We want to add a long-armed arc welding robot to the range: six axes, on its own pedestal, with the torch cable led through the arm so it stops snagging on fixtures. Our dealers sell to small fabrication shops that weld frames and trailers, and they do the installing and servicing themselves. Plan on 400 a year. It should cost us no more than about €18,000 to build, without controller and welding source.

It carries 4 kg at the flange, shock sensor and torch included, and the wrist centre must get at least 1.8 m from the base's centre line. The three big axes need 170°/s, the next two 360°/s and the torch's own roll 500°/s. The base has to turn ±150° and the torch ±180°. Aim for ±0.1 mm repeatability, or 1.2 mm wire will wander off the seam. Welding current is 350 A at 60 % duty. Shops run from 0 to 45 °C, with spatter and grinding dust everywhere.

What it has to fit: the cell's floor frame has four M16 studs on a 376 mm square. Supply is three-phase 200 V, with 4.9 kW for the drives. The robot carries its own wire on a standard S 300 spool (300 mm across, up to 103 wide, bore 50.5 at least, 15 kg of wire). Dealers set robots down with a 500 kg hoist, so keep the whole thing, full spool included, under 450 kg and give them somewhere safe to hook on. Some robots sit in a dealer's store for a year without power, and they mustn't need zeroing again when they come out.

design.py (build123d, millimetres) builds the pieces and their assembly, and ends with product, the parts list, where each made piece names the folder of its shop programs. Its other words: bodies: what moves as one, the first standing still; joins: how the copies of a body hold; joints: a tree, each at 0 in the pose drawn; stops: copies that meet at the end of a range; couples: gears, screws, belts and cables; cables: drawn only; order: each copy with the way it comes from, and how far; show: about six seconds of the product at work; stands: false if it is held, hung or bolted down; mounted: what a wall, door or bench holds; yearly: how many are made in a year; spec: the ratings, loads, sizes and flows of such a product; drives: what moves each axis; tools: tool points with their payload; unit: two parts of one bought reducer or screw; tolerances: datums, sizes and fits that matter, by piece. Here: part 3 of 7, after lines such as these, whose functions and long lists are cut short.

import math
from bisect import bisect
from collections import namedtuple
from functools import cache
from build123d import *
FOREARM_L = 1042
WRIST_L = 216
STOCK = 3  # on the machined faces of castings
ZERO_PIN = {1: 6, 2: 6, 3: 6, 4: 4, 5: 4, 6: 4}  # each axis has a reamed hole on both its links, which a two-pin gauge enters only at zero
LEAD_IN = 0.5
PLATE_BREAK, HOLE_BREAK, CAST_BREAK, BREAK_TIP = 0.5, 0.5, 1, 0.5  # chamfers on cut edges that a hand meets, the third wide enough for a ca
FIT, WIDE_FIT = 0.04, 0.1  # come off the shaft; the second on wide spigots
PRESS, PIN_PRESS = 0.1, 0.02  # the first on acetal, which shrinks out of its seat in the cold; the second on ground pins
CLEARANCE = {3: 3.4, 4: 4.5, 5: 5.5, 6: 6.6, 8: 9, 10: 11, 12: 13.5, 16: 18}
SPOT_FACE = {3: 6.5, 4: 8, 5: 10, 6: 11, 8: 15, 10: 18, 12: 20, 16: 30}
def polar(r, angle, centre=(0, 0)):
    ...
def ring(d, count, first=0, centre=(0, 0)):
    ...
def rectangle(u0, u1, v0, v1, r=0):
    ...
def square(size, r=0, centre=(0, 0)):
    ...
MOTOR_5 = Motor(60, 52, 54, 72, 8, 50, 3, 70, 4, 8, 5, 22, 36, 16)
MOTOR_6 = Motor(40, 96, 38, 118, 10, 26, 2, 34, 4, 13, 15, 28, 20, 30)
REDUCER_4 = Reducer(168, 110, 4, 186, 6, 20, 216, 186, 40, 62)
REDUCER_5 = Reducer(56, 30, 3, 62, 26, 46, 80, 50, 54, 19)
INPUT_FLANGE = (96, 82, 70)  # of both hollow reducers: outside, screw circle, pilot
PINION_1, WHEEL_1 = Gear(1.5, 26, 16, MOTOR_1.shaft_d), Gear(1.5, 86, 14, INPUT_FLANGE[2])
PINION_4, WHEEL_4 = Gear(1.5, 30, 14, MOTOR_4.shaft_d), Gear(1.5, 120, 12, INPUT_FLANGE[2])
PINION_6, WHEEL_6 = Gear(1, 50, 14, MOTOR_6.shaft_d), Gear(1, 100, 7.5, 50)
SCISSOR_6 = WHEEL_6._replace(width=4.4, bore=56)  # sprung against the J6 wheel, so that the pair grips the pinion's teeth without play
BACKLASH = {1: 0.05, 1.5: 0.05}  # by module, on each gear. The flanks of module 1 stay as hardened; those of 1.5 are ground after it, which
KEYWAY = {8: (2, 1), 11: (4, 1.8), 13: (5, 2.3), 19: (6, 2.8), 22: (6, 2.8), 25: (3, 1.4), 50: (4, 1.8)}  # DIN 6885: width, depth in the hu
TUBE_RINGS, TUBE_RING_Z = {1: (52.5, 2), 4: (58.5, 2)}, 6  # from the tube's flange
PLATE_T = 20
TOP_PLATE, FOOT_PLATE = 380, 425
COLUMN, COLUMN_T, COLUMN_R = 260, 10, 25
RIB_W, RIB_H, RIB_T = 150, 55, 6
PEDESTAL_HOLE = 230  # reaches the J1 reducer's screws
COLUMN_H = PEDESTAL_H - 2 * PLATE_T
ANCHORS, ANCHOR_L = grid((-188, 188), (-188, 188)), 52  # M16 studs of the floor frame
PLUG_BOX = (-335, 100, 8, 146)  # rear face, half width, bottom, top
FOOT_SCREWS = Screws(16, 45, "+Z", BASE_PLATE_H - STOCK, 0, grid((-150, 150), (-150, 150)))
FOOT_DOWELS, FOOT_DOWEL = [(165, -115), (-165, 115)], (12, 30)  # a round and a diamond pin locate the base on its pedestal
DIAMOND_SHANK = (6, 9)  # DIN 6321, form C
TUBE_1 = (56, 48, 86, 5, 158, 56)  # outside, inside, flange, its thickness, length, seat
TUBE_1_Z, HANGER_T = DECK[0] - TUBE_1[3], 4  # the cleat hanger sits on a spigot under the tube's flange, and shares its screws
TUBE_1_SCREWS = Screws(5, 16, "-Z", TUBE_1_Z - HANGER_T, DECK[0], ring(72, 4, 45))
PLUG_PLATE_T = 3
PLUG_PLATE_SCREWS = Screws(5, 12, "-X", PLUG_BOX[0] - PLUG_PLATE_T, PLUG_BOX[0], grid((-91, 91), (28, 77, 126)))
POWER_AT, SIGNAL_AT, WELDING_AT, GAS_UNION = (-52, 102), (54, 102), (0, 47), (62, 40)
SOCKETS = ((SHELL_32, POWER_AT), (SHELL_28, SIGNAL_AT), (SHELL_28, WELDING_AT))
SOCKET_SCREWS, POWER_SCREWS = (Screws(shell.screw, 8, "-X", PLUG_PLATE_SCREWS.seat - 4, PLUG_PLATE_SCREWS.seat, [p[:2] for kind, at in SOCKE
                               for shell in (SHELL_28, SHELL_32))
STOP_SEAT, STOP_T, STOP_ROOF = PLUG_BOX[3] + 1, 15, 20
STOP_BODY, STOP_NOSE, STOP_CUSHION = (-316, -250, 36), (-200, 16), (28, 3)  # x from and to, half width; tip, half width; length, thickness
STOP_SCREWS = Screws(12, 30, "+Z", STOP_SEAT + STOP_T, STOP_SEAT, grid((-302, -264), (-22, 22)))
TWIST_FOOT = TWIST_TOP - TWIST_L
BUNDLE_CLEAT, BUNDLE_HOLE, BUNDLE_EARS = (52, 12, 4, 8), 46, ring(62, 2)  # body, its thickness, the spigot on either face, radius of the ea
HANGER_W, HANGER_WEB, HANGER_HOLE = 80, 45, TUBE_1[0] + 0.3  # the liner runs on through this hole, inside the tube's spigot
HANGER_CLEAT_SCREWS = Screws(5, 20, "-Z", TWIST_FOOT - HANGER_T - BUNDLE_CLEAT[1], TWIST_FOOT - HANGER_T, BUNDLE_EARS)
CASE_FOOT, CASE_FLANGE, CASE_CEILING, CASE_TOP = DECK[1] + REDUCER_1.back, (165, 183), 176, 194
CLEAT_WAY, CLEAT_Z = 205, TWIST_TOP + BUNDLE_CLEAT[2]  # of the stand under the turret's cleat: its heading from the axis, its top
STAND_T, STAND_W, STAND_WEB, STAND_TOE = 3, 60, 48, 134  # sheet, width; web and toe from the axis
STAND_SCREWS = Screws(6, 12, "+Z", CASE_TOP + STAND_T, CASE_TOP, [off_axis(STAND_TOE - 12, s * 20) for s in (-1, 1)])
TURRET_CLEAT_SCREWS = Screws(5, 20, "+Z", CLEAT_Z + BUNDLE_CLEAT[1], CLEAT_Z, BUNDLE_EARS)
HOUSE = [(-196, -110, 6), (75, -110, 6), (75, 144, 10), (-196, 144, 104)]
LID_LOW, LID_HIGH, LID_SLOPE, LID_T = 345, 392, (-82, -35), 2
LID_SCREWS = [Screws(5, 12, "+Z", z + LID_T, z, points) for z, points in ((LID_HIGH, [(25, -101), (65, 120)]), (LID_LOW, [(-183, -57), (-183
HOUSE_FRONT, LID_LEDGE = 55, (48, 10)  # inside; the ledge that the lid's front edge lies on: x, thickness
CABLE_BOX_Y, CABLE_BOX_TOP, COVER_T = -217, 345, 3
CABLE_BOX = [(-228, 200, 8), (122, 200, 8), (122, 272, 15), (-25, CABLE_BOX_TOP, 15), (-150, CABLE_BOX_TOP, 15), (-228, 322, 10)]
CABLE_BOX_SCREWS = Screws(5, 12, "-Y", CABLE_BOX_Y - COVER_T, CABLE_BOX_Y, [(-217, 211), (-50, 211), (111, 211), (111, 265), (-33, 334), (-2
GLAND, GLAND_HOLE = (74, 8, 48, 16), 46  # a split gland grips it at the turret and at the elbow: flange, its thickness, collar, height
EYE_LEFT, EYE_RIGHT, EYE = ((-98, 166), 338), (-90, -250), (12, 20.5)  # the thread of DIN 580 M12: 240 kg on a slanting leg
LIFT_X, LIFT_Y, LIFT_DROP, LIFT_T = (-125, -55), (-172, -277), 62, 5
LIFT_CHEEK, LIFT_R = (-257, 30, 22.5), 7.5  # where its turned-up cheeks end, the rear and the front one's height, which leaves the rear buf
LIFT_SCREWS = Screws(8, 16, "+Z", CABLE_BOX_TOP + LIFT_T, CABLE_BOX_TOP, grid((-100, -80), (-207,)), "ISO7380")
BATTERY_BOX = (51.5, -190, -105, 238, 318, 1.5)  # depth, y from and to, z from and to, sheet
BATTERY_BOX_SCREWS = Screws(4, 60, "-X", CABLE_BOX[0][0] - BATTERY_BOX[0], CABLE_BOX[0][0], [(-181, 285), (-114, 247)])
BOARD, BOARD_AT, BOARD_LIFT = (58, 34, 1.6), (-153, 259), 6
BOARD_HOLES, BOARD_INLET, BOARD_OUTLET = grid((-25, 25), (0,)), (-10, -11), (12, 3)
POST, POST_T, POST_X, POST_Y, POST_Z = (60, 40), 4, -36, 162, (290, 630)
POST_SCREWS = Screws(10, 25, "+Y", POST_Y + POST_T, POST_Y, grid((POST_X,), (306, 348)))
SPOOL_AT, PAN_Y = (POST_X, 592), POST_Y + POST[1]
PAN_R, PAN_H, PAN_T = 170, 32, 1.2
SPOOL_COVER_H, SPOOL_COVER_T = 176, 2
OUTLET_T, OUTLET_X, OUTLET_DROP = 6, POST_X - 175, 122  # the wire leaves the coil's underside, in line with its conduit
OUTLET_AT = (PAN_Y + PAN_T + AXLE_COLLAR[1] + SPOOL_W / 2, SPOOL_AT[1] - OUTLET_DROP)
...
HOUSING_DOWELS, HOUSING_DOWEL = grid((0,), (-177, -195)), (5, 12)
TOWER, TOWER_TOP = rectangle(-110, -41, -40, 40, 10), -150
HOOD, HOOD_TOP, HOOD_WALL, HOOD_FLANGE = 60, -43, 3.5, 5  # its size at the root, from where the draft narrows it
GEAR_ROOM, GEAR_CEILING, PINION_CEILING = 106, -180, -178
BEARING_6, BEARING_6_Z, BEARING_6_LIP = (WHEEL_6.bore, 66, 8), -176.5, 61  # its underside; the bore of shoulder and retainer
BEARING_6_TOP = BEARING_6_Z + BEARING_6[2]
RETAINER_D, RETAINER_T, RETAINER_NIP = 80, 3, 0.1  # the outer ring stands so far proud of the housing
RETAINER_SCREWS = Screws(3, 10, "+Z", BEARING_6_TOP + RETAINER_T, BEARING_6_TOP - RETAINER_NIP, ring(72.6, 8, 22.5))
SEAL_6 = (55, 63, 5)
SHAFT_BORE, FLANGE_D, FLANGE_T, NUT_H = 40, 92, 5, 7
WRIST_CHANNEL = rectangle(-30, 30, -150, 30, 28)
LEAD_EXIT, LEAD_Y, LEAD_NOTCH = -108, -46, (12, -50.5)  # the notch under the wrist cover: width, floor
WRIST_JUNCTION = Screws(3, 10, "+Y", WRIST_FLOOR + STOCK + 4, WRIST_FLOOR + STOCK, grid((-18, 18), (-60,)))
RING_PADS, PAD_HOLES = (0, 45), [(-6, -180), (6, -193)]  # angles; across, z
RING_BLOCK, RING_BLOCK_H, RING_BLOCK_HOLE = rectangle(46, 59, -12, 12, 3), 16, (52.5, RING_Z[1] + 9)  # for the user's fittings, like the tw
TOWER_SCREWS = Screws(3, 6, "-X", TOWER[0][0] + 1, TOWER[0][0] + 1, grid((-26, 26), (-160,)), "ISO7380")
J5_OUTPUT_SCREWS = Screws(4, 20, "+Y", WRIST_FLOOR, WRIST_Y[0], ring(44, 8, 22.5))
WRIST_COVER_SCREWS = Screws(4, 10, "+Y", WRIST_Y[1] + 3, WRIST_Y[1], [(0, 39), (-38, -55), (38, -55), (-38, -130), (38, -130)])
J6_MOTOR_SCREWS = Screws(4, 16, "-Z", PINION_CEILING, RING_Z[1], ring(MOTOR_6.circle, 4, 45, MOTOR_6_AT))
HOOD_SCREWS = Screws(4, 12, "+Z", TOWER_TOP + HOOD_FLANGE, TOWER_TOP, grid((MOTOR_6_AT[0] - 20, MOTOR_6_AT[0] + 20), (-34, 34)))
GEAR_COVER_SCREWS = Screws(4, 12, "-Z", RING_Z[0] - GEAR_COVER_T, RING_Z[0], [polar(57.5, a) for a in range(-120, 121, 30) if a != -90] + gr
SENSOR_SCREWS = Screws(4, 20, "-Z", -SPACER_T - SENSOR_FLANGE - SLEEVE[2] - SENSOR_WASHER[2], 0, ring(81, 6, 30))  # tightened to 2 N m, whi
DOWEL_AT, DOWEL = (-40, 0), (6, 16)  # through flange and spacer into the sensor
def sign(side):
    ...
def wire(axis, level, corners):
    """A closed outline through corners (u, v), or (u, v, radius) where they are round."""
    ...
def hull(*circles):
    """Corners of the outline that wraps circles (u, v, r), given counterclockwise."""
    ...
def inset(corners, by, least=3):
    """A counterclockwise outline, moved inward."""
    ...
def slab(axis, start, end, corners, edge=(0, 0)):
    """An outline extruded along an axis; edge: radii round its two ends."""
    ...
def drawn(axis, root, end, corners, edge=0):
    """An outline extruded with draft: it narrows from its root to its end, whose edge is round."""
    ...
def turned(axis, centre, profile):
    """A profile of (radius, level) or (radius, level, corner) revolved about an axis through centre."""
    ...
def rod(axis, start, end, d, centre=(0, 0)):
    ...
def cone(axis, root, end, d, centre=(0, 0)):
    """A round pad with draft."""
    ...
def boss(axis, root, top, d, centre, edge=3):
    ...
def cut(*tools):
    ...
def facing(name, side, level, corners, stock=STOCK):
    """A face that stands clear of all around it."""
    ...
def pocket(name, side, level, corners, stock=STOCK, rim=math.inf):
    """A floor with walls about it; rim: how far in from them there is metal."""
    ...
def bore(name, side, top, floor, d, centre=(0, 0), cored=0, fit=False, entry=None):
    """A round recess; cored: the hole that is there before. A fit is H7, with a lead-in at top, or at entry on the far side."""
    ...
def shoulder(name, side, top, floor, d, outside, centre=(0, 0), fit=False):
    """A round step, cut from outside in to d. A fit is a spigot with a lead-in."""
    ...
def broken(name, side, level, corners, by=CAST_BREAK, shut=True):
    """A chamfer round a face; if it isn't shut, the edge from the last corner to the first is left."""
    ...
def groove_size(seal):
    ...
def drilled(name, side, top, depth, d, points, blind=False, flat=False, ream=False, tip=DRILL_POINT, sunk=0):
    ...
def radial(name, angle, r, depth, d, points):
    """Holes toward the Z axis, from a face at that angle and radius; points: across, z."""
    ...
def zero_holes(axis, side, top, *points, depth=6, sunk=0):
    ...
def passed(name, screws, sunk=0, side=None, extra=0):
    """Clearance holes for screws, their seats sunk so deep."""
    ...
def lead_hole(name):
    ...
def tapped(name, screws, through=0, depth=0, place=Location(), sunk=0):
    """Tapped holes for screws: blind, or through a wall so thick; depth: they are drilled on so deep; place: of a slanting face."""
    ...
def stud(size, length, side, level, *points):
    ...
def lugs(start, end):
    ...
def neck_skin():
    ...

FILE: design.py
@cache
def neck_cores():
    r = NECK_R - NECK_WALL
    with BuildPart() as cores:
        add(turned("X", (0, 0), [(0, 170), (52, 170), (52, 216, 6), (r + 4, 226, 10), (r, 300, 100), (r, 596, 10), (51, 610, 10), (51, 660), (0, 660)]))
        add(slab("X", DUCT[0][0] + 6, DUCT[1][0] - 6, rectangle(DUCT_Y + 4, -30, -26, 26, 4), (3, 3)))
        cut(*(slab("Y", -70, -47, rectangle(x - 6, x + 6, *sorted((0.75 * z, 1.6 * z)), 5)) for x, z in DUCT_SCREWS.points))
        add(slab("Y", DUCT_Y - 25, -40, rectangle(342, 586, -15, 15, 10)))
        cut(*(slab("Z", -50, 50, rectangle(x - BRIDGE_W / 2, x + BRIDGE_W / 2, BRIDGE_Y[0], BRIDGE_Y[0] + BRIDGE_T, 1)) for x, z in BRIDGES))
        cut(*(boss("Y", BRIDGE_Y[0] + 2, BRIDGE_Y[1], BRIDGE_W - 1, p, 1) for p in BRIDGES))
    return cores.part


def make_neck():
    with BuildPart() as neck:
        add(neck_skin())
        cut(neck_cores())
        facing("root face", "-X", J4_OUTPUT_X, square(2 * NECK_FLANGE[0] + 4, 60))
        bore("reducer pilot", "-X", J4_OUTPUT_X, J4_OUTPUT_X + REDUCER_4.pilot_h + 1, REDUCER_4.pilot_d, cored=104, fit=True)
        passed("reducer screws", J4_OUTPUT_SCREWS, side="-X")
        facing("front face", "+X", NECK_END, square(156, 20))
        bore("beam pilot", "+X", NECK_END, NECK_END - 5, BEAM_PILOT, cored=102, fit=True)
        passed("beam screws", BEAM_SCREWS, side="+X")
        drilled("dowel", "+X", NECK_END, BEAM_DOWEL[1] / 2 + 2, BEAM_DOWEL[0], [BEAM_DOWEL_AT], blind=True, ream=True)
        pocket("cover face", "-Y", DUCT_Y, rectangle(312, 610, -40, 40, 10))
        broken("cover face", "-Y", DUCT_Y, inset(DUCT, -1))
        tapped("cover screws", DUCT_SCREWS)
        tapped("clip screws", BRIDGE_SCREWS, through=BRIDGE_Y[1] - BRIDGE_Y[0])
        tapped("pad", stud(4, 6, "-Y", NECK_PAD[0], *NECK_PAD_HOLES))
        zero_holes(4, "+Z", NECK_FLANGE[0], (J4_OUTPUT_X + NECK_FLANGE[1] / 2, 0))
    return neck.part


def beam_flank(wall=0):
    """All that lies to the left of the beam."""
    return slab("Z", -100, 100, [(600, BEAM_BULGE - wall), (742, BEAM_BULGE - wall, 80), (812, BEAM_IN - wall, 160), (1120, BEAM_IN - wall), (1120, 0), (600, 0)])


@cache
def beam_skin():
    with BuildPart() as beam:
        add(drawn("Y", BEAM_OUT - STOCK, -20, BEAM))
        cut(beam_flank())
        fillet(beam.edges(Select.NEW), 7)
    with BuildPart() as collar:
        add(slab("X", NECK_END + 1, 740, [(-60, -NECK_R - 3.5), (NECK_R + 2, -NECK_R - 0.5, NECK_R), (NECK_R + 2, NECK_R + 0.5, NECK_R), (-60, NECK_R + 3.5)]))
        cut(slab("Z", -100, 100, [(654, 80), (662, 22, 70), (712, -30, 120), (742, -52), (800, -64), (800, 80)]))  # the mouth
    with BuildPart() as skin:
        add(beam.part)
        add(collar.part)
        add(rod("X", NECK_END - STOCK, NECK_END + 8, 2 * NECK_R + 6))
        add(rod("X", NECK_END - 4 - STOCK, NECK_END, BEAM_PILOT + 2 * STOCK))
        add(lugs(NECK_END - STOCK, NECK_END + 24))
        add(cone("Y", BEAM_IN - 4, BEAM_IN + 1, 82, (FOREARM_L, 0)))
    return skin.part

@cache
def beam_cores():
    with BuildPart() as room:
        add(drawn("Y", BEAM_OUT - 30, -20, inset(BEAM, BEAM_WALL - 1)))
        cut(beam_flank(BEAM_WALL))
        cut(slab("Y", BEAM_OUT - 40, BEAM_OUT + BEAM_RIM[1], BEAM) - slab("Y", BEAM_OUT - 40, BEAM_OUT + BEAM_RIM[1], inset(BEAM, BEAM_RIM[0])))
        cut(*(boss("Y", BEAM_OUT - 40, BEAM_OUT + BEAM_BOSS[1], BEAM_BOSS[0], p, 2) for p in BEAM_COVER_SCREWS.points + ACCESS_SCREWS.points + CAP_SCREWS.points))
        cut(*(boss("Y", -30, MOTOR_5_Y - STOCK, 12, p, 2) for p in MOTOR_PLATE_SCREWS.points))
        cut(*(boss("Y", -30, y - STOCK * (y == BEAM_OUT), 11, p, 1) for y, p in LEAD_POSTS), *(boss("Y", -30, BEAM_JUNCTION.joint, 11, p, 1) for p in BEAM_JUNCTION.points))
        cut(rod("Y", J5_SEAT - STOCK, -50, 2 * BEAM_END_R - 6, (FOREARM_L, 0)))
        cut(*(rod("X", NECK_END, NECK_END + 26, 20, p) for p in LUGS))
        end, side, half = BLISTER
        add(slab("X", BEAM_ROOT, end, rectangle(BEAM_BULGE - 14, side, -half, half, 4), (0, 3)))
    with BuildPart() as mouth:
        add(slab("X", NECK_END - 35, 748, [(BEAM_BULGE + 1, -42, 10), (-20, -50, 20), (50, -50, 48), (50, 50, 48), (-20, 50, 20), (BEAM_BULGE + 1, 42, 10)]))
        cut(slab("X", NECK_END - 4 - STOCK, end + 5, rectangle(BEAM_BULGE - 14, side + 5, -half - 5, half + 5, 9), (0, 6)))
    with BuildPart() as cores:
        add([room.part, mouth.part])
        add(rod("Y", J5_SEAT - 10, -40, REDUCER_5.body_d - 2 * STOCK, (FOREARM_L, 0)))
    return cores.part


def make_beam():
    end = (FOREARM_L, 0)
    with BuildPart() as beam:
        add(beam_skin())
        cut(beam_cores())
        facing("cover face", "-Y", BEAM_OUT, inset(BEAM, -1))
        bore("reducer seat", "-Y", BEAM_OUT, J5_SEAT, REDUCER_5.flange_d + 1, end, cored=REDUCER_5.body_d - 2 * STOCK)
        bore("reducer pilot", "-Y", J5_SEAT, BEAM_IN + 2, REDUCER_5.body_d, end, cored=REDUCER_5.body_d - 2 * STOCK, fit=True)
        drilled("motor plate seats", "-Y", MOTOR_5_Y - STOCK, STOCK, 14, MOTOR_PLATE_SCREWS.points, blind=True, flat=True)
        for screws in (BEAM_COVER_SCREWS, ACCESS_SCREWS, CAP_SCREWS, MOTOR_PLATE_SCREWS):
            tapped("screws", screws)
        tapped("reducer screws", J5_CASE_SCREWS)
        for screws in (*LEAD_CLIP_SCREWS, BEAM_JUNCTION):
            tapped("lead screws", screws)
        zero_holes(5, "+X", FOREARM_L + BEAM_END_R - 1, (J5_ZERO_Y[0], 0), depth=5)
        facing("spigot end", "-X", NECK_END - 4, square(BEAM_PILOT + 8, 50))
        shoulder("neck spigot", "-X", NECK_END - 4, NECK_END, BEAM_PILOT - WIDE_FIT, 176, fit=True)
        tapped("neck screws", BEAM_SCREWS)
        lead_hole("J5 lead grommet")
        lead_hole("Beam grommet")
        drilled("dowel", "-X", NECK_END, BEAM_DOWEL[1] / 2 + 1, BEAM_DOWEL[0], [BEAM_DOWEL_AT], blind=True, ream=True)
    return beam.part


WRIST = [(-WRIST_R, RING_Z[0], 4), (WRIST_R, RING_Z[0], 4), (WRIST_R, WRIST_R, WRIST_R), (-WRIST_R, WRIST_R, WRIST_R)]
RING = hull((0, 0, RING_R), (-100, 30, 10), (-100, -30, 10), (-42, 4 - RING_R, 4), (42, 4 - RING_R, 4))


@cache
def wrist_arm_skin():
    top, step = WRIST_Y[1] + STOCK, TONGUE_Y[1] + STOCK
    with BuildPart() as tongue:
        add(drawn("Y", WRIST_PARTING, TONGUE_Y[0] - STOCK, WRIST))
        cut(slab("X", -50, 50, [(-80, TONGUE_TOP - 12), (TONGUE_Y[0] - STOCK, TONGUE_TOP - 12), (WRIST_Y[0] + 3, TONGUE_TOP + 16), (WRIST_PARTING, TONGUE_TOP + 16), (WRIST_PARTING, 50), (-80, 50)]))
    with BuildPart() as skin:
        add([drawn("Y", WRIST_PARTING, top, WRIST), drawn("Y", WRIST_PARTING, WRIST_Y[0] + 1, WRIST, 2.5), tongue.part])
        add(cone("Y", WRIST_PARTING, WRIST_Y[0] - STOCK, 76))
        cut(slab("X", -50, 50, [(step, RING_Z[0] - 1), (top, RING_Z[0] - 1), (top, RING_Z[1] + 3), (step, RING_Z[1] + 2)]))
        cut(drawn("Y", top, WRIST_FLOOR + STOCK, WRIST_CHANNEL, 2))
    return skin.part


def make_wrist_arm():
    with BuildPart() as arm:
        add(wrist_arm_skin())
        facing("cover face", "+Y", WRIST_Y[1], rectangle(-50, 50, RING_Z[1], 50))
        pocket("housing face", "+Y", TONGUE_Y[1], rectangle(-60, 60, RING_Z[0] - 12, RING_Z[1] + 2, 10))
        bore("screw seat", "+Y", WRIST_FLOOR + STOCK + 2, WRIST_FLOOR, 56)
        tapped("cover screws", WRIST_COVER_SCREWS)
        pocket("lead notch", "+Y", LEAD_NOTCH[1], rectangle(-WRIST_R - 8, -20, LEAD_EXIT - LEAD_NOTCH[0] / 2, LEAD_EXIT + LEAD_NOTCH[0] / 2, 5), WRIST_Y[1] - LEAD_NOTCH[1])
        tapped("junction screws", WRIST_JUNCTION)
        drilled("dowels", "+Y", TONGUE_Y[1], 8 + STOCK, HOUSING_DOWEL[0], HOUSING_DOWELS, ream=True)
        passed("housing screws", HOUSING_SCREWS, side="+Y", extra=STOCK)
        facing("tongue face", "-Y", TONGUE_Y[0], rectangle(-50, 50, RING_Z[0] - 2, TONGUE_TOP))
        facing("J5 face", "-Y", WRIST_Y[0], square(78, 30))
        drilled("guide tube seat", "-Y", WRIST_Y[0], WRIST_FLOOR - WRIST_Y[0], TUBE_5[0], [(0, 0)], ream=True)
        bore("J5 pilot", "-Y", WRIST_Y[0], WRIST_Y[0] + REDUCER_5.pilot_h + 1, REDUCER_5.pilot_d, fit=True)
        passed("J5 screws", J5_OUTPUT_SCREWS, side="-Y")
        zero_holes(5, "+X", WRIST_R, (J5_ZERO_Y[1], 0))
    return arm.part


@cache
def j6_housing_skin():
    with BuildPart() as skin:
        add(drawn("Z", RING_Z[0] - STOCK, RING_Z[1], RING, 3))
        add(drawn("Z", RING_Z[0] - STOCK, RING_Z[1], rectangle(-44, 44, -RING_R - STOCK, -50, 2)))
        add(drawn("Z", RING_Z[1] - 8, TOWER_TOP + STOCK, inset(TOWER, 0.8)))
        add(cone("Z", RING_Z[1] - 1, RETAINER_SCREWS.joint + STOCK, RETAINER_D - 1))
        add([drawn("Z", RING_Z[0] - STOCK, RING_Z[1] - 4, rectangle(RING_R - 10, RING_R + 5, -14, 14, 3), 2).rotate(Axis.Z, a) for a in RING_PADS])  # zero pads
        add(drawn("Z", RING_Z[1] - 4, RING_Z[1] + RING_BLOCK_H, RING_BLOCK, 2))
    return skin.part


@cache
def j6_housing_cores():
    with BuildPart() as cores:
        add(boss("Z", RING_Z[0] - 30, GEAR_CEILING - STOCK, GEAR_ROOM - 2 * STOCK, (0, 0)))
        add(boss("Z", RING_Z[0] - 30, PINION_CEILING - STOCK - 0.5, 52, MOTOR_6_AT))
        add(rod("Z", GEAR_CEILING - 10, RING_Z[1] + 20, 56))
        add(slab("Z", RING_Z[1] + STOCK, TOWER_TOP + 25, square(46, 6, MOTOR_6_AT), (2, 0)))
    return cores.part


def make_j6_housing():
    with BuildPart() as housing:
        add(j6_housing_skin())
        cut(j6_housing_cores())
        facing("gear cover face", "-Z", RING_Z[0], rectangle(-112, 68, -68, 64))
        bore("gear room", "-Z", RING_Z[0], GEAR_CEILING, GEAR_ROOM, cored=56, fit=True)
        bore("pinion room", "-Z", RING_Z[0], PINION_CEILING, 56, MOTOR_6_AT)
        bore("motor pilot", "-Z", PINION_CEILING, RING_Z[1] + STOCK, MOTOR_6.pilot_d, MOTOR_6_AT, fit=True)
        passed("motor screws", J6_MOTOR_SCREWS, extra=STOCK)
        tapped("gear cover screws", GEAR_COVER_SCREWS)
        facing("hood face", "+Z", TOWER_TOP, inset(TOWER, -1))
        bore("retainer seat", "+Z", RETAINER_SCREWS.joint + STOCK, RETAINER_SCREWS.joint, RETAINER_D + 2, cored=56)
        bore("bearing shoulder", "+Z", RETAINER_SCREWS.joint, GEAR_CEILING - 1, BEARING_6_LIP, cored=56)
        bore("bearing seat", "+Z", RETAINER_SCREWS.joint, BEARING_6_Z, BEARING_6[1], cored=BEARING_6_LIP, fit=True)
        tapped("retainer screws", RETAINER_SCREWS, through=RETAINER_SCREWS.joint - GEAR_CEILING)
        pocket("motor seat", "+Z", RING_Z[1], square(44, 5, MOTOR_6_AT), STOCK + 2)
        tapped("hood screws", HOOD_SCREWS)
        facing("arm face", "-Y", -RING_R, rectangle(-48, 48, RING_Z[0] - 4, RING_Z[1] + 1))
        tapped("arm screws", HOUSING_SCREWS)
        drilled("dowels", "-Y", -RING_R, 5, HOUSING_DOWEL[0], HOUSING_DOWELS, blind=True, ream=True)
        tapped("block", stud(4, 6, "-Y", RING_BLOCK[0][1], RING_BLOCK_HOLE))
        tapped("tower screws", TOWER_SCREWS)
        for angle in RING_PADS:
            radial("J6 zero", angle, RING_R + 5, 6, ZERO_PIN[6], PAD_HOLES)
    return housing.part


def beam_edges(x):
    """The beam's lower and upper edge at x, ahead of its root box."""
    return [(x, a[1] + (b[1] - a[1]) * (x - a[0]) / (b[0] - a[0])) for a, b in ((BEAM[2], BEAM[3]), (BEAM[5], BEAM[4]))]


CAP = [(*beam_edges(COVER_SPLIT + 1)[0], 4), *BEAM_TIP, (*beam_edges(COVER_SPLIT + 1)[1], 4)]
CAP_ROOM = hull((COVER_SPLIT + 42, 2, 26), (FOREARM_L, 0, COIL_ROOM_R))


@cache
def end_cap_skin():
    with BuildPart() as skin:
        rise = [(BEAM_OUT + STOCK - (CAP_H + STOCK) * math.sin(a), 16 * (1 - math.cos(a))) for a in (0, 0.3, 0.6, 0.9, 1.15, 1.4)]
        add(Solid.make_loft([wire("Y", y, inset(CAP, by, 4)) for y, by in rise]))
    return skin.part


@cache
def end_cap_cores():
    with BuildPart() as cores:
        add(drawn("Y", BEAM_OUT + STOCK, BEAM_OUT - CAP_H + CAP_WALL, CAP_ROOM, 3))
    return cores.part


def make_end_cap():
    with BuildPart() as cap:
        add(end_cap_skin())
        cut(end_cap_cores())
        facing("joint face", "+Y", BEAM_OUT, inset(CAP, -1))
        passed("screws", CAP_SCREWS, sunk=CAP_H - 8)
        tapped("clip screws", CAP_CLIP_SCREWS, through=CAP_WALL)
    return cap.part


WRIST_COVER = [(2 - WRIST_R, -139, 12), (-30, WRIST_CHANNEL[0][1] - 10, 8), (30, WRIST_CHANNEL[0][1] - 10, 8), (WRIST_R - 2, -139, 12),
               (WRIST_R - 2, WRIST_R - 2, WRIST_R - 2), (2 - WRIST_R, WRIST_R - 2, WRIST_R - 2)]


@cache
def wrist_cover_skin():
    return slab("Y", WRIST_Y[1] - STOCK, WRIST_Y[1] + WRIST_COVER_T, WRIST_COVER, (0, 7))


def make_wrist_cover():
    with BuildPart() as cover:
        add(wrist_cover_skin())
        facing("joint face", "-Y", WRIST_Y[1], inset(WRIST_COVER, -1))
        passed("screws", WRIST_COVER_SCREWS, sunk=WRIST_COVER_T - 3)
    return cover.part


HOOD_ROOM = square(HOOD - 2 * HOOD_WALL, 7.5, MOTOR_6_AT)


@cache
def hood_skin():
    with BuildPart() as skin:
        add(drawn("Z", TOWER_TOP - STOCK, TOWER_TOP + HOOD_FLANGE, inset(TOWER, 1)))
        add(drawn("Z", TOWER_TOP, HOOD_TOP, square(HOOD, 11, MOTOR_6_AT), 6))
    return skin.part


@cache
def hood_cores():
    return drawn("Z", TOWER_TOP - STOCK, HOOD_TOP - HOOD_WALL, HOOD_ROOM, 3)


def make_motor_hood():
    with BuildPart() as hood:
        add(hood_skin())
        cut(hood_cores())
        facing("joint face", "-Z", TOWER_TOP, TOWER)
        passed("screws", HOOD_SCREWS, side="-Z")
        lead_hole("J6 lead grommet")
    return hood.part


# ================================================================ plate and sheet
def bent(axis, start, end, path, t, r):
    """A strip of thickness t that lies on the left of a path, bent to the inner radius r."""
    runs = [Vector(b[0] - a[0], b[1] - a[1]).normalized() for a, b in zip(path, path[1:])]
    near, far = [], []
    for point, before, after in zip(path, runs[:1] + runs, runs + runs[-1:]):
        shift = Vector(-before.Y - after.Y, before.X + after.X) * (t / (1 + before.dot(after)))
        turn = before.cross(after).Z
        radii = (0, 0) if abs(turn) < 1e-9 else (r + t, r) if turn > 0 else (r, r + t)
        near.append((*point, radii[0]))
        far.append((point[0] + shift.X, point[1] + shift.Y, radii[1]))
    return slab(axis, start, end, near + far[::-1])


def pierced(screws):
    """Clearance holes in sheet."""
    cut(*(rod(screws.side[1], screws.seat, screws.joint, CLEARANCE[screws.size], p) for p in screws.points))


def slot(point, length, width):
    return rectangle(point[0] - length / 2, point[0] + length / 2, point[1] - width / 2, point[1] + width / 2, width / 2)


def foot_plate_blank():
    with BuildPart() as blank:
        add(slab("Z", 0, PLATE_T, square(FOOT_PLATE, 4)))
        cut(rod("Z", 0, PLATE_T, PEDESTAL_HOLE))
    return blank.part


def make_foot_plate():
    with BuildPart() as plate:
        add(foot_plate_blank())
        broken("upper face", "+Z", PLATE_T, square(FOOT_PLATE, 4), PLATE_BREAK)
        broken("lower face", "-Z", 0, square(FOOT_PLATE, 4), PLATE_BREAK)
        drilled("anchor holes", "+Z", PLATE_T, PLATE_T, CLEARANCE[16], ANCHORS)
    return plate.part


def top_plate_blank():
    with BuildPart() as blank:
        add(slab("Z", -PLATE_T, 0, square(TOP_PLATE, 4)))
        cut(rod("Z", -PLATE_T, 0, PEDESTAL_HOLE))
    return blank.part


def make_top_plate():
    with BuildPart() as plate:
        add(top_plate_blank())
        broken("upper face", "+Z", 0, square(TOP_PLATE, 4), PLATE_BREAK)
        broken("lower face", "-Z", -PLATE_T, square(TOP_PLATE, 4), PLATE_BREAK)
        tapped("foot screws", FOOT_SCREWS, through=PLATE_T)
        for d, point in zip((FOOT_DOWEL[0], DIAMOND_SHANK[0]), FOOT_DOWELS):
            drilled("dowels", "+Z", 0, PLATE_T, d, [point], ream=True)
    return plate.part


def make_column():
    with BuildPart() as column:
        with BuildSketch():
            RectangleRounded(COLUMN, COLUMN, COLUMN_R)
            RectangleRounded(COLUMN - 2 * COLUMN_T, COLUMN - 2 * COLUMN_T, COLUMN_R - COLUMN_T, mode=Mode.SUBTRACT)
        extrude(amount=COLUMN_H)
    return column.part


def make_rib():
    """A channel that stands on its flanges' edges at y = 0."""
    half = RIB_W / 2 - RIB_T
    with BuildPart() as rib:
        add(bent("Z", 0, COLUMN_H, [(-half, 0), (-half, RIB_H - RIB_T), (half, RIB_H - RIB_T), (half, 0)], RIB_T, RIB_T + 2))
    return rib.part


def make_connector_plate():
    rear, half, bottom, top = PLUG_BOX
    with BuildPart() as plate:
        add(slab("X", rear - PLUG_PLATE_T, rear, rectangle(-half, half, bottom, top, 10)))
        pierced(PLUG_PLATE_SCREWS)
        cut(*(rod("X", rear - PLUG_PLATE_T, rear, shell.hole, p) for shell, p in SOCKETS))
        cut(rod("X", rear - PLUG_PLATE_T, rear, 12.5, GAS_UNION))
        for screws in (SOCKET_SCREWS, POWER_SCREWS):
            tapped("socket screws", screws, through=PLUG_PLATE_T)
    return plate.part


def make_stop_plate():
    (rear, front, half), (tip, nose) = STOP_BODY, STOP_NOSE
    side = [(rear, -half, 6), (front, -half, 6), (front, -nose, 6), (tip, -nose, 2)]
    with BuildPart() as plate:
        add(slab("Z", STOP_SEAT, STOP_SCREWS.seat, side + [(x, -y, r) for x, y, r in side[::-1]]))
        drilled("screws", "+Z", STOP_SCREWS.seat, STOP_T, CLEARANCE[STOP_SCREWS.size], STOP_SCREWS.points)
    return plate.part


def make_cleat_stand():
    """X runs outward from the J1 axis."""
    def local(screws):
        return [polar(math.hypot(*p), math.degrees(math.atan2(p[1], p[0])) - CLEAT_WAY) for p in screws.points]

    under, half, tip = CLEAT_Z - STAND_T, STAND_W / 2, -BUNDLE_EARS[0][0] - BUNDLE_CLEAT[3]
    with BuildPart() as stand:
        add(bent("Y", -half, half, [(tip, under), (STAND_WEB, under), (STAND_WEB, CASE_TOP), (STAND_TOE, CASE_TOP)], STAND_T, STAND_T))
        add(slab("Z", CASE_TOP, CLEAT_Z, [(tip, -half, -tip), (STAND_TOE, -half, 3), (STAND_TOE, half, 3), (tip, half, 10)]), mode=Mode.INTERSECT)  # the wide round clears the J1 motor
        cut(*(rod("Z", CASE_TOP, STAND_SCREWS.seat, CLEARANCE[STAND_SCREWS.size], p) for p in local(STAND_SCREWS)))
        cut(rod("Z", under, CLEAT_Z, BUNDLE_HOLE), *(rod("Z", under, CLEAT_Z, CLINCH_HOLE, p) for p in local(TURRET_CLEAT_SCREWS)))
    return stand.part


def make_cleat_hanger():
    half, under = HANGER_W / 2, HANGER_CLEAT_SCREWS.joint
    with BuildPart() as hanger:
        add(bent("X", -half, half, [(-half, TUBE_1_SCREWS.seat), (HANGER_WEB, TUBE_1_SCREWS.seat), (HANGER_WEB, TWIST_FOOT), (-half, TWIST_FOOT)], HANGER_T, HANGER_T))
        fillet(hanger.edges().filter_by(Axis.Z).group_by(Axis.Y)[0], 10)
        cut(rod("Z", TUBE_1_SCREWS.seat, TUBE_1_Z, HANGER_HOLE))
        pierced(TUBE_1_SCREWS)
        cut(rod("Z", under, TWIST_FOOT, BUNDLE_HOLE), *(rod("Z", under, TWIST_FOOT, CLINCH_HOLE, p) for p in BUNDLE_EARS))
        cut(*(rod("Z", under, TWIST_FOOT, SPOT_FACE[TUBE_1_SCREWS.size], p) for p in TUBE_1_SCREWS.points))  # for the driver
    return hanger.part


def make_turret_lid():
    front = HOUSE[1][0] - 3
    with BuildPart() as lid:
        add(bent("Y", HOUSE[0][1], HOUSE[2][1], [(HOUSE[0][0], LID_LOW), (LID_SLOPE[0], LID_LOW), (LID_SLOPE[1], LID_HIGH), (front, LID_HIGH)], LID_T, LID_T))
        add(slab("Z", LID_LOW - 1, LID_HIGH + 9, [HOUSE[0], (front, *HOUSE[1][1:]), (front, *HOUSE[2][1:]), HOUSE[3]]), mode=Mode.INTERSECT)
        cut(slab("Z", LID_HIGH, LID_HIGH + LID_T, rectangle(HOUSE_FRONT, 90, -120, 105, 3)))  # round the column
        for screws in LID_SCREWS:
            pierced(screws)
    return lid.part


def cable_box_cover_blank():
    with BuildPart() as blank:
        add(slab("Y", CABLE_BOX_Y - COVER_T, CABLE_BOX_Y, inset(CABLE_BOX, 1)))
        pierced(CABLE_BOX_SCREWS)
    return blank.part


def make_cable_box_cover():
    with BuildPart() as cover:
        add(cable_box_cover_blank())
        broken("outer face", "-Y", CABLE_BOX_SCREWS.seat, inset(CABLE_BOX, 1), PLATE_BREAK)
        drilled("clinch nuts", "-Y", CABLE_BOX_SCREWS.seat, COVER_T, CLINCH_HOLE, BOX_CLAMP_SCREWS.points)
    return cover.part


def arm_cover_blank():
    with BuildPart() as blank:
        add(slab("Y", ARM_COVER_Y - COVER_T, ARM_COVER_Y, ARM_COVER))
        pierced(ARM_COVER_SCREWS)
    return blank.part


def make_arm_cover():
    with BuildPart() as cover:
        add(arm_cover_blank())
        broken("outer face", "-Y", ARM_COVER_SCREWS.seat, ARM_COVER, PLATE_BREAK)
        drilled("clinch nuts", "-Y", ARM_COVER_SCREWS.seat, COVER_T, CLINCH_HOLE, ARM_CLAMP_SCREWS.points)
    return cover.part


def make_elbow_cover():
    with BuildPart() as cover:
        add(slab("Y", ELBOW_SIDE - COVER_T, ELBOW_SIDE, inset(SIDE_BOX, 1)))
        pierced(ELBOW_COVER_SCREWS)
        pierced(ELBOW_EDGE_SCREWS)
        cut(rod("Y", ELBOW_SIDE - COVER_T, ELBOW_SIDE, GLAND_HOLE, ELBOW_INLET))
        drilled("clinch nuts", "-Y", ELBOW_SIDE - COVER_T, COVER_T, CLINCH_HOLE, ELBOW_GLAND_SCREWS.points + ELBOW_CLAMP_SCREWS.points)
    return cover.part


def make_neck_cover():
    with BuildPart() as cover:
        add(slab("Y", DUCT_Y - THIN_COVER_T, DUCT_Y, DUCT))
        pierced(DUCT_SCREWS)
    return cover.part


def make_forearm_cover():
    low, high = beam_edges(COVER_SPLIT)
    with BuildPart() as cover:
        add(slab("Y", BEAM_OUT - COVER_T, BEAM_OUT, [*BEAM[:3], (*low, 4), (*high, 4), *BEAM[5:]]))
        pierced(BEAM_COVER_SCREWS)
        pierced(ACCESS_SCREWS)
        cut(slab("Y", BEAM_OUT - COVER_T, BEAM_OUT, rectangle(830, 903, -24, 42, 8)))  # to feel the belt's tension
        cut(slab("Y", BEAM_OUT - COVER_T, BEAM_OUT, rectangle(MOTOR_5_AT[0] - 33, MOTOR_5_AT[0] + 33, -50, 50, 8)))  # to set it
    return cover.part


def make_motor_cover():
    (x0, z0), (x1, z1) = (corner[:2] for corner in BEAM[1:3])
    low = z0 + (z1 - z0) * (MOTOR_COVER_END - x0) / (x1 - x0)
    with BuildPart() as cover:
        add(slab("Y", BEAM_COVER_SCREWS.seat, BEAM_OUT - COVER_T, [*BEAM[:2], (MOTOR_COVER_END, low, 4), (MOTOR_COVER_END, BEAM[5][1], 4), BEAM[6]]))
        pierced(BEAM_COVER_SCREWS)
    return cover.part


def make_access_plate():
    with BuildPart() as plate:
        add(slab("Y", ACCESS_SCREWS.seat, BEAM_OUT - COVER_T, inset([(*p, 0) for p in ACCESS_SCREWS.points], -6)))
        pierced(ACCESS_SCREWS)
    return plate.part


def make_motor_plate():  # slides to tension the belt
    x, face = MOTOR_5_AT[0], MOTOR_5_Y - MOTOR_PLATE_T
    with BuildPart() as plate:
        add(slab("Y", face, MOTOR_5_Y, rectangle(x - 33, x + 33, -50, 50, 5)))
        cut(rod("Y", face, MOTOR_5_Y, MOTOR_5.pilot_d + 0.4, MOTOR_5_AT))
        pierced(J5_MOTOR_SCREWS)
        cut(*(slab("Y", face, MOTOR_5_Y, slot(p, 11.5, CLEARANCE[5])) for p in MOTOR_PLATE_SCREWS.points))
    return plate.part

def make_lifting_bracket():  # the cheeks stop short of the leg, to clear the brake's die
    (rear, front), (end, high, low), top, corner = LIFT_X, LIFT_CHEEK, CABLE_BOX_TOP, LIFT_T + LIFT_R
    edge = CABLE_BOX_Y - COVER_T  # the rear cheek stays outside it, clear of the lower arm
    with BuildPart() as bracket:
        add(bent("X", rear, front, [(LIFT_Y[1], top - LIFT_DROP), (LIFT_Y[1], top), (end - LIFT_T, top)], LIFT_T, LIFT_R))
        add(slab("Z", top, top + LIFT_T, rectangle(rear + corner, front - corner, end - LIFT_T, end)))
        add(bent("Y", end, edge, [(rear, top + high), (rear, top), (front, top), (front, top + low)], LIFT_T, LIFT_R))
        add(bent("Y", edge, LIFT_Y[0], [(rear + corner, top), (front, top), (front, top + low)], LIFT_T, LIFT_R))
        pierced(LIFT_SCREWS)
        cut(rod("Z", CABLE_BOX_TOP, CABLE_BOX_TOP + LIFT_T, CLEARANCE[EYE[0]], EYE_RIGHT))
        cut(rod("Y", LIFT_Y[1] - LIFT_T, LIFT_Y[1], 28, (sum(LIFT_X) / 2, CABLE_BOX_TOP - LIFT_DROP + 23)))
    return bracket.part


def make_feeder_bracket():
    with BuildPart() as bracket:
        add(bent("Y", *SHELF_Y, [(SHELF_X, SHELF_Z), (ELBOW_REAR, SHELF_Z), (ELBOW_REAR, SHELF_TOP)], SHELF_T, SHELF_T))
        pierced(SHELF_SCREWS)
        cut(rod("X", ELBOW_REAR - SHELF_T, ELBOW_REAR, 66, J4_AT))
        cut(*(slab("Z", SHELF_Z, SHELF_Z + SHELF_T, slot(p, 26, CLEARANCE[10])) for p in FEEDER_BOLTS.points))  # to set the torch cable's slack
    return bracket.part


def make_feeder_plate():
    with BuildPart() as plate:
        add(slab("Z", 0, FEEDER_PLATE_T, inset(FEEDER_FOOT, -3)))
        drilled("sleeves", "+Z", FEEDER_PLATE_T, FEEDER_PLATE_T, FEEDER_SLEEVE[0] + 0.5, about(FEEDER_BOLTS, (FEEDER_X, 0)))
    return plate.part


def strap(size):
    width, height, length, breadth, t, pitch = size
    with BuildPart() as clamp:
        add(bent("Y", -breadth / 2, breadth / 2, [(-length / 2, 0), (-width / 2, 0), (-width / 2, height), (width / 2, height), (width / 2, 0), (length / 2, 0)], t, t))
        cut(*(rod("Z", 0, t, CLEARANCE[5], (s * pitch / 2, 0)) for s in (-1, 1)))
    return clamp.part


def make_cable_clamp():
    return strap(CLAMP)


def make_harness_clamp():
    return strap(HARNESS_CLAMP)


def make_conduit_bracket():
    (x, z), (y, low) = SPOOL_AT, OUTLET_AT
    outline = [(x + 28, z - 22, 8), (x + 28, z + 28, 8), (x - 14, z + 28, 20), (OUTLET_X + 20, low + 20, 10), (OUTLET_X - 20, low + 20), (OUTLET_X - 20, low - 20), (OUTLET_X + 40, low - 20, 20)]
    with BuildPart() as bracket:
        add(bent("Z", low - 30, z + 40, [(x + 40, POST_Y), (OUTLET_X, POST_Y), (OUTLET_X, y + 20)], OUTLET_T, OUTLET_T + 4))
        add(slab("Y", POST_Y - 10, y + 30, outline), mode=Mode.INTERSECT)
        cut(rod("Y", POST_Y - OUTLET_T, POST_Y, CLEARANCE[AXLE_SCREW.size], SPOOL_AT), rod("X", OUTLET_X - OUTLET_T, OUTLET_X, OUTLET_BUSH[0] + 0.4, OUTLET_AT))
    return bracket.part


def make_battery_box():
    depth, y0, y1, z0, z1, t = BATTERY_BOX
    rim, back = CABLE_BOX[0][0], CABLE_BOX[0][0] - depth
    with BuildPart() as box:
        add(bent("Z", z0 + 2 * t + 0.5, z1 - 2 * t - 0.5, [(rim, y1), (back, y1), (back, y0), (rim, y0)], t, t))
        add(bent("Y", y0 + 2 * t + 0.5, y1 - 2 * t - 0.5, [(rim, z1), (back, z1), (back, z0), (rim, z0)], t, t))
        pierced(BATTERY_BOX_SCREWS)
    return box.part


def make_spool_post():
    wide, deep = POST
    outside = rectangle(POST_X - wide / 2, POST_X + wide / 2, POST_Y, PAN_Y, 2 * POST_T)
    with BuildPart() as post:
        add(slab("Z", *POST_Z, outside))
        cut(slab("Z", *POST_Z, inset(outside, POST_T)))
        for side, level in zip(("-Z", "+Z"), POST_Z):
            broken("end, outside", side, level, outside, PLATE_BREAK)
            broken("end, inside", side, level, inset(outside, POST_T + 2 * BREAK_TIP), PLATE_BREAK)
        drilled("key holes", "+Y", PAN_Y, POST_T, 20, POST_SCREWS.points)
        passed("screws", POST_SCREWS, side="-Y")
        drilled("axle screw", "-Y", POST_Y, deep, CLEARANCE[AXLE_SCREW.size], AXLE_SCREW.points)
    return post.part


def shell(inside, t):
    """The profile of a round shell whose wall lies on the left of its inner line (radius, z, corner)."""
    runs = [Vector(b[0] - a[0], b[1] - a[1]).normalized() for a, b in zip(inside, inside[1:])]
    outside = []
    for (r, z, corner), before, after in zip(inside, runs[:1] + runs, runs + runs[-1:]):
        shift = Vector(-before.Y - after.Y, before.X + after.X) * (t / (1 + before.dot(after)))
        outside.append((r + shift.X, z + shift.Y, corner and corner - math.copysign(t, before.cross(after).Z)))
    return inside + outside[::-1]


PAN = [(PAN_R - PAN_T, PAN_H, 0), (PAN_R - PAN_T, PAN_T, 4), (CLEARANCE[AXLE_SCREW.size] / 2, PAN_T, 0)]
SPOOL_COVER = [(0, SPOOL_COVER_H - SPOOL_COVER_T, 0), (84, SPOOL_COVER_H - SPOOL_COVER_T, 12), (112, 138, 14), (155, 130, 12), (161, PAN_H, 5), (PAN_R + 2, PAN_H, 2), (PAN_R + 2.5, PAN_H - 8, 0)]
LATCHES, LATCH_W, LATCH_SCREW_Z = (0, 180), 14, 12


def make_spool_pan():
    with BuildPart() as pan:
        add(turned("Z", (0, 0), shell(PAN, PAN_T)))
        for side in ("+X", "-X"):
            drilled("latch screws", side, sign(side) * PAN_R, PAN_T + 0.1, 2.2, [(0, LATCH_SCREW_Z)])
    return pan.part


def notch(name, width, top, angle, r):
    """In the spool cover, from its rim up."""
    corners = [(*polar(math.hypot(u, v), angle + math.degrees(math.atan2(v, u))), r) for u, v in [c[:2] for c in rectangle(PAN_R - 3 * r, PAN_R + 18, -width / 2, width / 2)]]
    pocket(name, "-Z", top, corners, top - SPOOL_COVER[-1][1])


def make_spool_cover():
    with BuildPart() as cover:
        add(turned("Z", (0, 0), shell(SPOOL_COVER, SPOOL_COVER_T)))
        notch("wire slot", *WIRE_SLOT, 10)  # open at the rim: the cover comes off past the wire
        for angle in LATCHES:
            notch("latch notches", LATCH_W + 0.6, PAN_H - 1, angle, 4)
    return cover.part


GEAR_COVER_TOP = RING_Z[0] + 3


def make_gear_cover():
    face, under = RING_Z[0], RING_Z[0] - GEAR_COVER_T
    with BuildPart() as cover:
        add(slab("Z", under, GEAR_COVER_TOP, RING))
        shoulder("spigot", "+Z", GEAR_COVER_TOP, face, GEAR_ROOM - FIT, 230, fit=True)
        bore("seal seat", "+Z", GEAR_COVER_TOP, under - 0.3, SEAL_6[1], fit=True)
        passed("screws", GEAR_COVER_SCREWS, side="+Z")
    return cover.part


def make_bearing_retainer():
    with BuildPart() as retainer:
        add(washer(BEARING_6_LIP, RETAINER_D, RETAINER_T))
        with Locations(*RETAINER_SCREWS.points):
            Hole(CLEARANCE[RETAINER_SCREWS.size] / 2)
    return retainer.part


def make_battery_board():
    with BuildPart() as board:
        Box(*BOARD, align=(Align.CENTER, Align.CENTER, Align.MIN))
        with Locations(*BOARD_HOLES):
            Hole(1.6)
    return board.part


# ================================================================ turned pieces
# An outline runs from the bottom up, as (diameter, z); ends are chamfered in it.
def tube_of(outside, inside):
    return turned("Z", (0, 0), [(d / 2, z) for d, z in outside + inside[::-1]])


def chamfered(d, start, end, by=LEAD_IN):
    """A plain outside from start to end; a negative chamfer makes it a bore."""
    return [(d - 2 * by, start), (d, start + abs(by)), (d, end - abs(by)), (d - 2 * by, end)]


def teeth(gear, start):
    """The involute teeth of a gear, the first on X."""
    m, count, pressure = gear.module, gear.teeth, math.radians(20)
    pitch = m * count / 2
    base, root, tip = pitch * math.cos(pressure), pitch - 1.25 * m, pitch + m

    def half(r):
        rolled = math.acos(min(base / r, 1))
        return math.degrees((math.pi * m / 2 - BACKLASH[m]) / (2 * pitch) + math.tan(pressure) - pressure - math.tan(rolled) + rolled)

    foot = max(base, root + 0.25 * m)
    flank = [(r, half(r)) for r in (foot, pitch, tip)]
    toe = half(foot) + math.degrees(0.2 * m / root)
    edges = []
    for k in range(count):
        a = 360 * k / count
        rising, falling = [polar(r, a - h) for r, h in flank], [polar(r, a + h) for r, h in flank[::-1]]
        edges += [Edge.make_line(polar(root, a - toe), rising[0]), Edge.make_three_point_arc(*rising), Edge.make_three_point_arc(rising[2], polar(tip, a), falling[0]),
                  Edge.make_three_point_arc(*falling), Edge.make_line(falling[2], polar(root, a + toe)), Edge.make_line(polar(root, a + toe), polar(root, a + 360 / count - toe))]
    return Solid.extrude(Face(Wire(edges)).translate((0, 0, start)), (0, 0, gear.width))


def keyway(d, start, end):
    width, depth = KEYWAY[d]
    return slab("Z", start, end, rectangle(0, d / 2 + depth, -width / 2, width / 2))


def gear_blank(gear, hub_d=0, under=0, over=0):
    """Its outline before the teeth are cut; a hub may stand out under and over them."""
    tip, top = gear.module * (gear.teeth + 2), gear.width + under
    return [(hub_d, 0), (hub_d, under), (tip, under), (tip, top), (hub_d, top), (hub_d, top + over)] if hub_d else [(tip, 0), (tip, top)]


def pinion(gear):
    with BuildPart() as part:
        add(teeth(gear, 0))
        cut(tube_of(chamfered(gear.bore, 0, gear.width, -0.3), [(0, 0), (0, gear.width)]), keyway(gear.bore, 0, gear.width))
    return part.part


def wheel(gear):
    with BuildPart() as part:
        add(teeth(gear, 0))
        cut(tube_of(chamfered(gear.bore, 0, gear.width, -LEAD_IN), [(0, 0), (0, gear.width)]))
        drilled("screws", "+Z", gear.width, gear.width, CLEARANCE[5], ring(INPUT_FLANGE[1], 6))
    return part.part


def make_j1_pinion():
    return pinion(PINION_1)


def make_j4_pinion():
    return pinion(PINION_4)


def make_j6_pinion():
    return pinion(PINION_6)


def make_j1_wheel():
    return wheel(WHEEL_1)


def make_j4_wheel():
    return wheel(WHEEL_4)


# The scissor wheel turns on the J6 wheel's hub, under a collar. Three springs lie half in each wheel, one end on either,
# and set the two against each other with 5.3 N m, which is more than the rated load's 2.9
HUB_6 = (SCISSOR_6.bore - 0.2, 1, SCISSOR_6.width + 0.1)  # diameter, on which the scissor wheel floats, and how far it stands out under and over the teeth
WHEEL_6_TOP = HUB_6[1] + WHEEL_6.width
WHEEL_6_L = WHEEL_6_TOP + HUB_6[2]
SCISSOR_SPRING, SCISSOR_R, SCISSOR_ANGLES = (1, 6, 14, 17.4, 6), 38, (60, 180, 300)  # wire, outside, fitted and free length, active coils
WHEEL_6_Z = -196
SCISSOR_COLLAR_L = BEARING_6_Z - WHEEL_6_Z - WHEEL_6_L
SCISSOR_COLLAR = ([(68, 0), (68, 2), (56, 2), (56, SCISSOR_COLLAR_L)], [(WHEEL_6.bore + 0.1, 0), (WHEEL_6.bore + 0.1, SCISSOR_COLLAR_L - 0.3), (WHEEL_6.bore + 0.7, SCISSOR_COLLAR_L)])


def spring_pockets(side, face, toward):
    """Each is a little longer than its spring, at the end that bears on the other wheel."""
    outside, half = SCISSOR_SPRING[1], SCISSOR_SPRING[2] / 2
    window = rectangle(SCISSOR_R - outside / 2 - 1.5, SCISSOR_R + outside / 2 + 1.5, *sorted((-toward * half, toward * (half + 1))), 1.5)
    for angle in SCISSOR_ANGLES:
        corners = [(*polar(math.hypot(u, v), angle + math.degrees(math.atan2(v, u))), r) for u, v, r in window]
        pocket("spring pockets", side, face - sign(side) * (outside / 2 + 0.1), corners, outside / 2 + 0.1)


def make_j6_wheel():
    with BuildPart() as part:
        add(teeth(WHEEL_6, HUB_6[1]))
        add(rod("Z", 0, WHEEL_6_L, HUB_6[0]))
        cut(tube_of(chamfered(WHEEL_6.bore, 0, WHEEL_6_L, -0.3), [(0, 0), (0, WHEEL_6_L)]), keyway(WHEEL_6.bore, 0, WHEEL_6_L))
        spring_pockets("+Z", WHEEL_6_TOP, 1)
    return part.part


def make_j6_scissor_wheel():
    with BuildPart() as part:
        add(teeth(SCISSOR_6, 0))
        cut(tube_of(chamfered(SCISSOR_6.bore, 0, SCISSOR_6.width, -LEAD_IN), [(0, 0), (0, SCISSOR_6.width)]))
        spring_pockets("-Z", 0, -1)
    return part.part


def make_scissor_spring():
    d, outside, fitted = SCISSOR_SPRING[:3]
    return washer(outside - 2 * d, outside, fitted)


def make_scissor_collar():
    with BuildPart() as collar:
        add(tube_of(*SCISSOR_COLLAR))
    return collar.part


def guide_outline(size, spigot=0):
    """spigot: how far the tube runs on behind its flange."""
    d, inside, flange, t, length, seat = size
    step = [(seat - FIT, t + 10), (d - FIT, t + 12)] if seat > d else []
    tail = [(d - 2 * LEAD_IN, -spigot), (d, LEAD_IN - spigot), (d, 0)] if spigot else []
    return ([*tail, (flange - 1, 0), (flange, 0.5), (flange, t), (seat - FIT, t), *step, (d - FIT, length - 2), (d - FIT - 1.2, length)], chamfered(inside, -spigot, length, -1))


def tube_groove(size, seal):
    """Its floor's diameter, and where it begins and ends."""
    width, depth = groove_size(seal)
    return size[5] - 2 * depth, size[3] + TUBE_RING_Z - width / 2, size[3] + TUBE_RING_Z + width / 2


def guide_tube(size, screws, seal, spigot=0):
    floor, start, end = tube_groove(size, seal)
    with BuildPart() as tube:
        add(tube_of(*guide_outline(size, spigot)))
        cut(turned("Z", (0, 0), rectangle(floor / 2, size[5] / 2, start, end)))
        drilled("screws", "-Z", 0, size[3], CLEARANCE[screws.size], screws.points)
    return tube.part


def make_j1_guide_tube():
    return guide_tube(TUBE_1, TUBE_1_SCREWS, TUBE_RINGS[1], HANGER_T)


def make_j4_guide_tube():
    return guide_tube(TUBE_4, TUBE_4_SCREWS, TUBE_RINGS[4])


def lead_tube_outline():
    d, inside, flange, t, length = TUBE_5
    return ([(flange - 1, 0), (flange, 0.5), (flange, t), (d + PRESS, t), (d + PRESS, length - 0.6), (d - 0.6, length)],
            [(inside + 6, 0), (inside + 2, 0.8), (inside, 2.8), (inside, length - 1.5), (inside + 1.2, length)])


def make_j5_guide_tube():
    with BuildPart() as tube:
        add(tube_of(*lead_tube_outline()))
    return tube.part


SHAFT_SEAT, SHAFT_NUT = WRIST_L + WHEEL_6_Z, WRIST_L + BEARING_6_TOP
SHAFT_L, SHAFT_D, SHAFT_THREAD = SHAFT_NUT + NUT_H + 1, WHEEL_6.bore - FIT / 2, 1
SHAFT_KEY = (SHAFT_SEAT + WHEEL_6_L / 2, 12, 2.4)  # middle, length, depth in the shaft
FLANGE_SHAFT = ([(FLANGE_D - 1, 0), (FLANGE_D, 0.5), (FLANGE_D, FLANGE_T), (SEAL_6[0], FLANGE_T), (SEAL_6[0], SHAFT_SEAT - 0.5), (SEAL_6[0] - 1, SHAFT_SEAT), (SHAFT_D, SHAFT_SEAT),
                 (SHAFT_D, SHAFT_L - 0.8), (SHAFT_D - 1.6, SHAFT_L)], chamfered(SHAFT_BORE, 0, SHAFT_L, -LEAD_IN))


def shaft_key():
    middle, length, depth = SHAFT_KEY
    width = KEYWAY[WHEEL_6.bore][0]
    return rectangle(-width / 2, width / 2, middle - length / 2, middle + length / 2, width / 2)


def make_flange_shaft():
    with BuildPart() as shaft:
        add(tube_of(*FLANGE_SHAFT))
        tapped("tool screws", SENSOR_SCREWS, through=FLANGE_T)
        drilled("dowel", "-Z", 0, FLANGE_T, DOWEL[0], [DOWEL_AT], ream=True)
        pocket("keyseat", "+X", WHEEL_6.bore / 2 - SHAFT_KEY[2], shaft_key(), SHAFT_KEY[2])
        pocket("J6 zero", "+X", FLANGE_D / 2 - 2, rectangle(-ZERO_PIN[6] / 2, ZERO_PIN[6] / 2, -3, FLANGE_T + 3, 1.5), 2)
    return shaft.part


LOCK_NUT = (chamfered(57, 0, NUT_H), chamfered(WHEEL_6.bore, 0, NUT_H, -0.2))
LOCK_NUT_SLOT = (27, 5)  # floor's radius, width


def make_lock_nut():
    floor, width = LOCK_NUT_SLOT
    with BuildPart() as nut:
        add(tube_of(*LOCK_NUT))
        for u, v in ring(2 * floor + 8, 4):  # for a pin spanner
            half = (4, width / 2) if abs(u) > 1 else (width / 2, 4)
            pocket("spanner slots", "+Z", NUT_H - 3, rectangle(u - half[0], u + half[0], v - half[1], v + half[1], 2), 3)
    return nut.part


# The spacer has a pilot in the flange and one in the sensor.
PILOT_D = SHAFT_BORE - 0.06
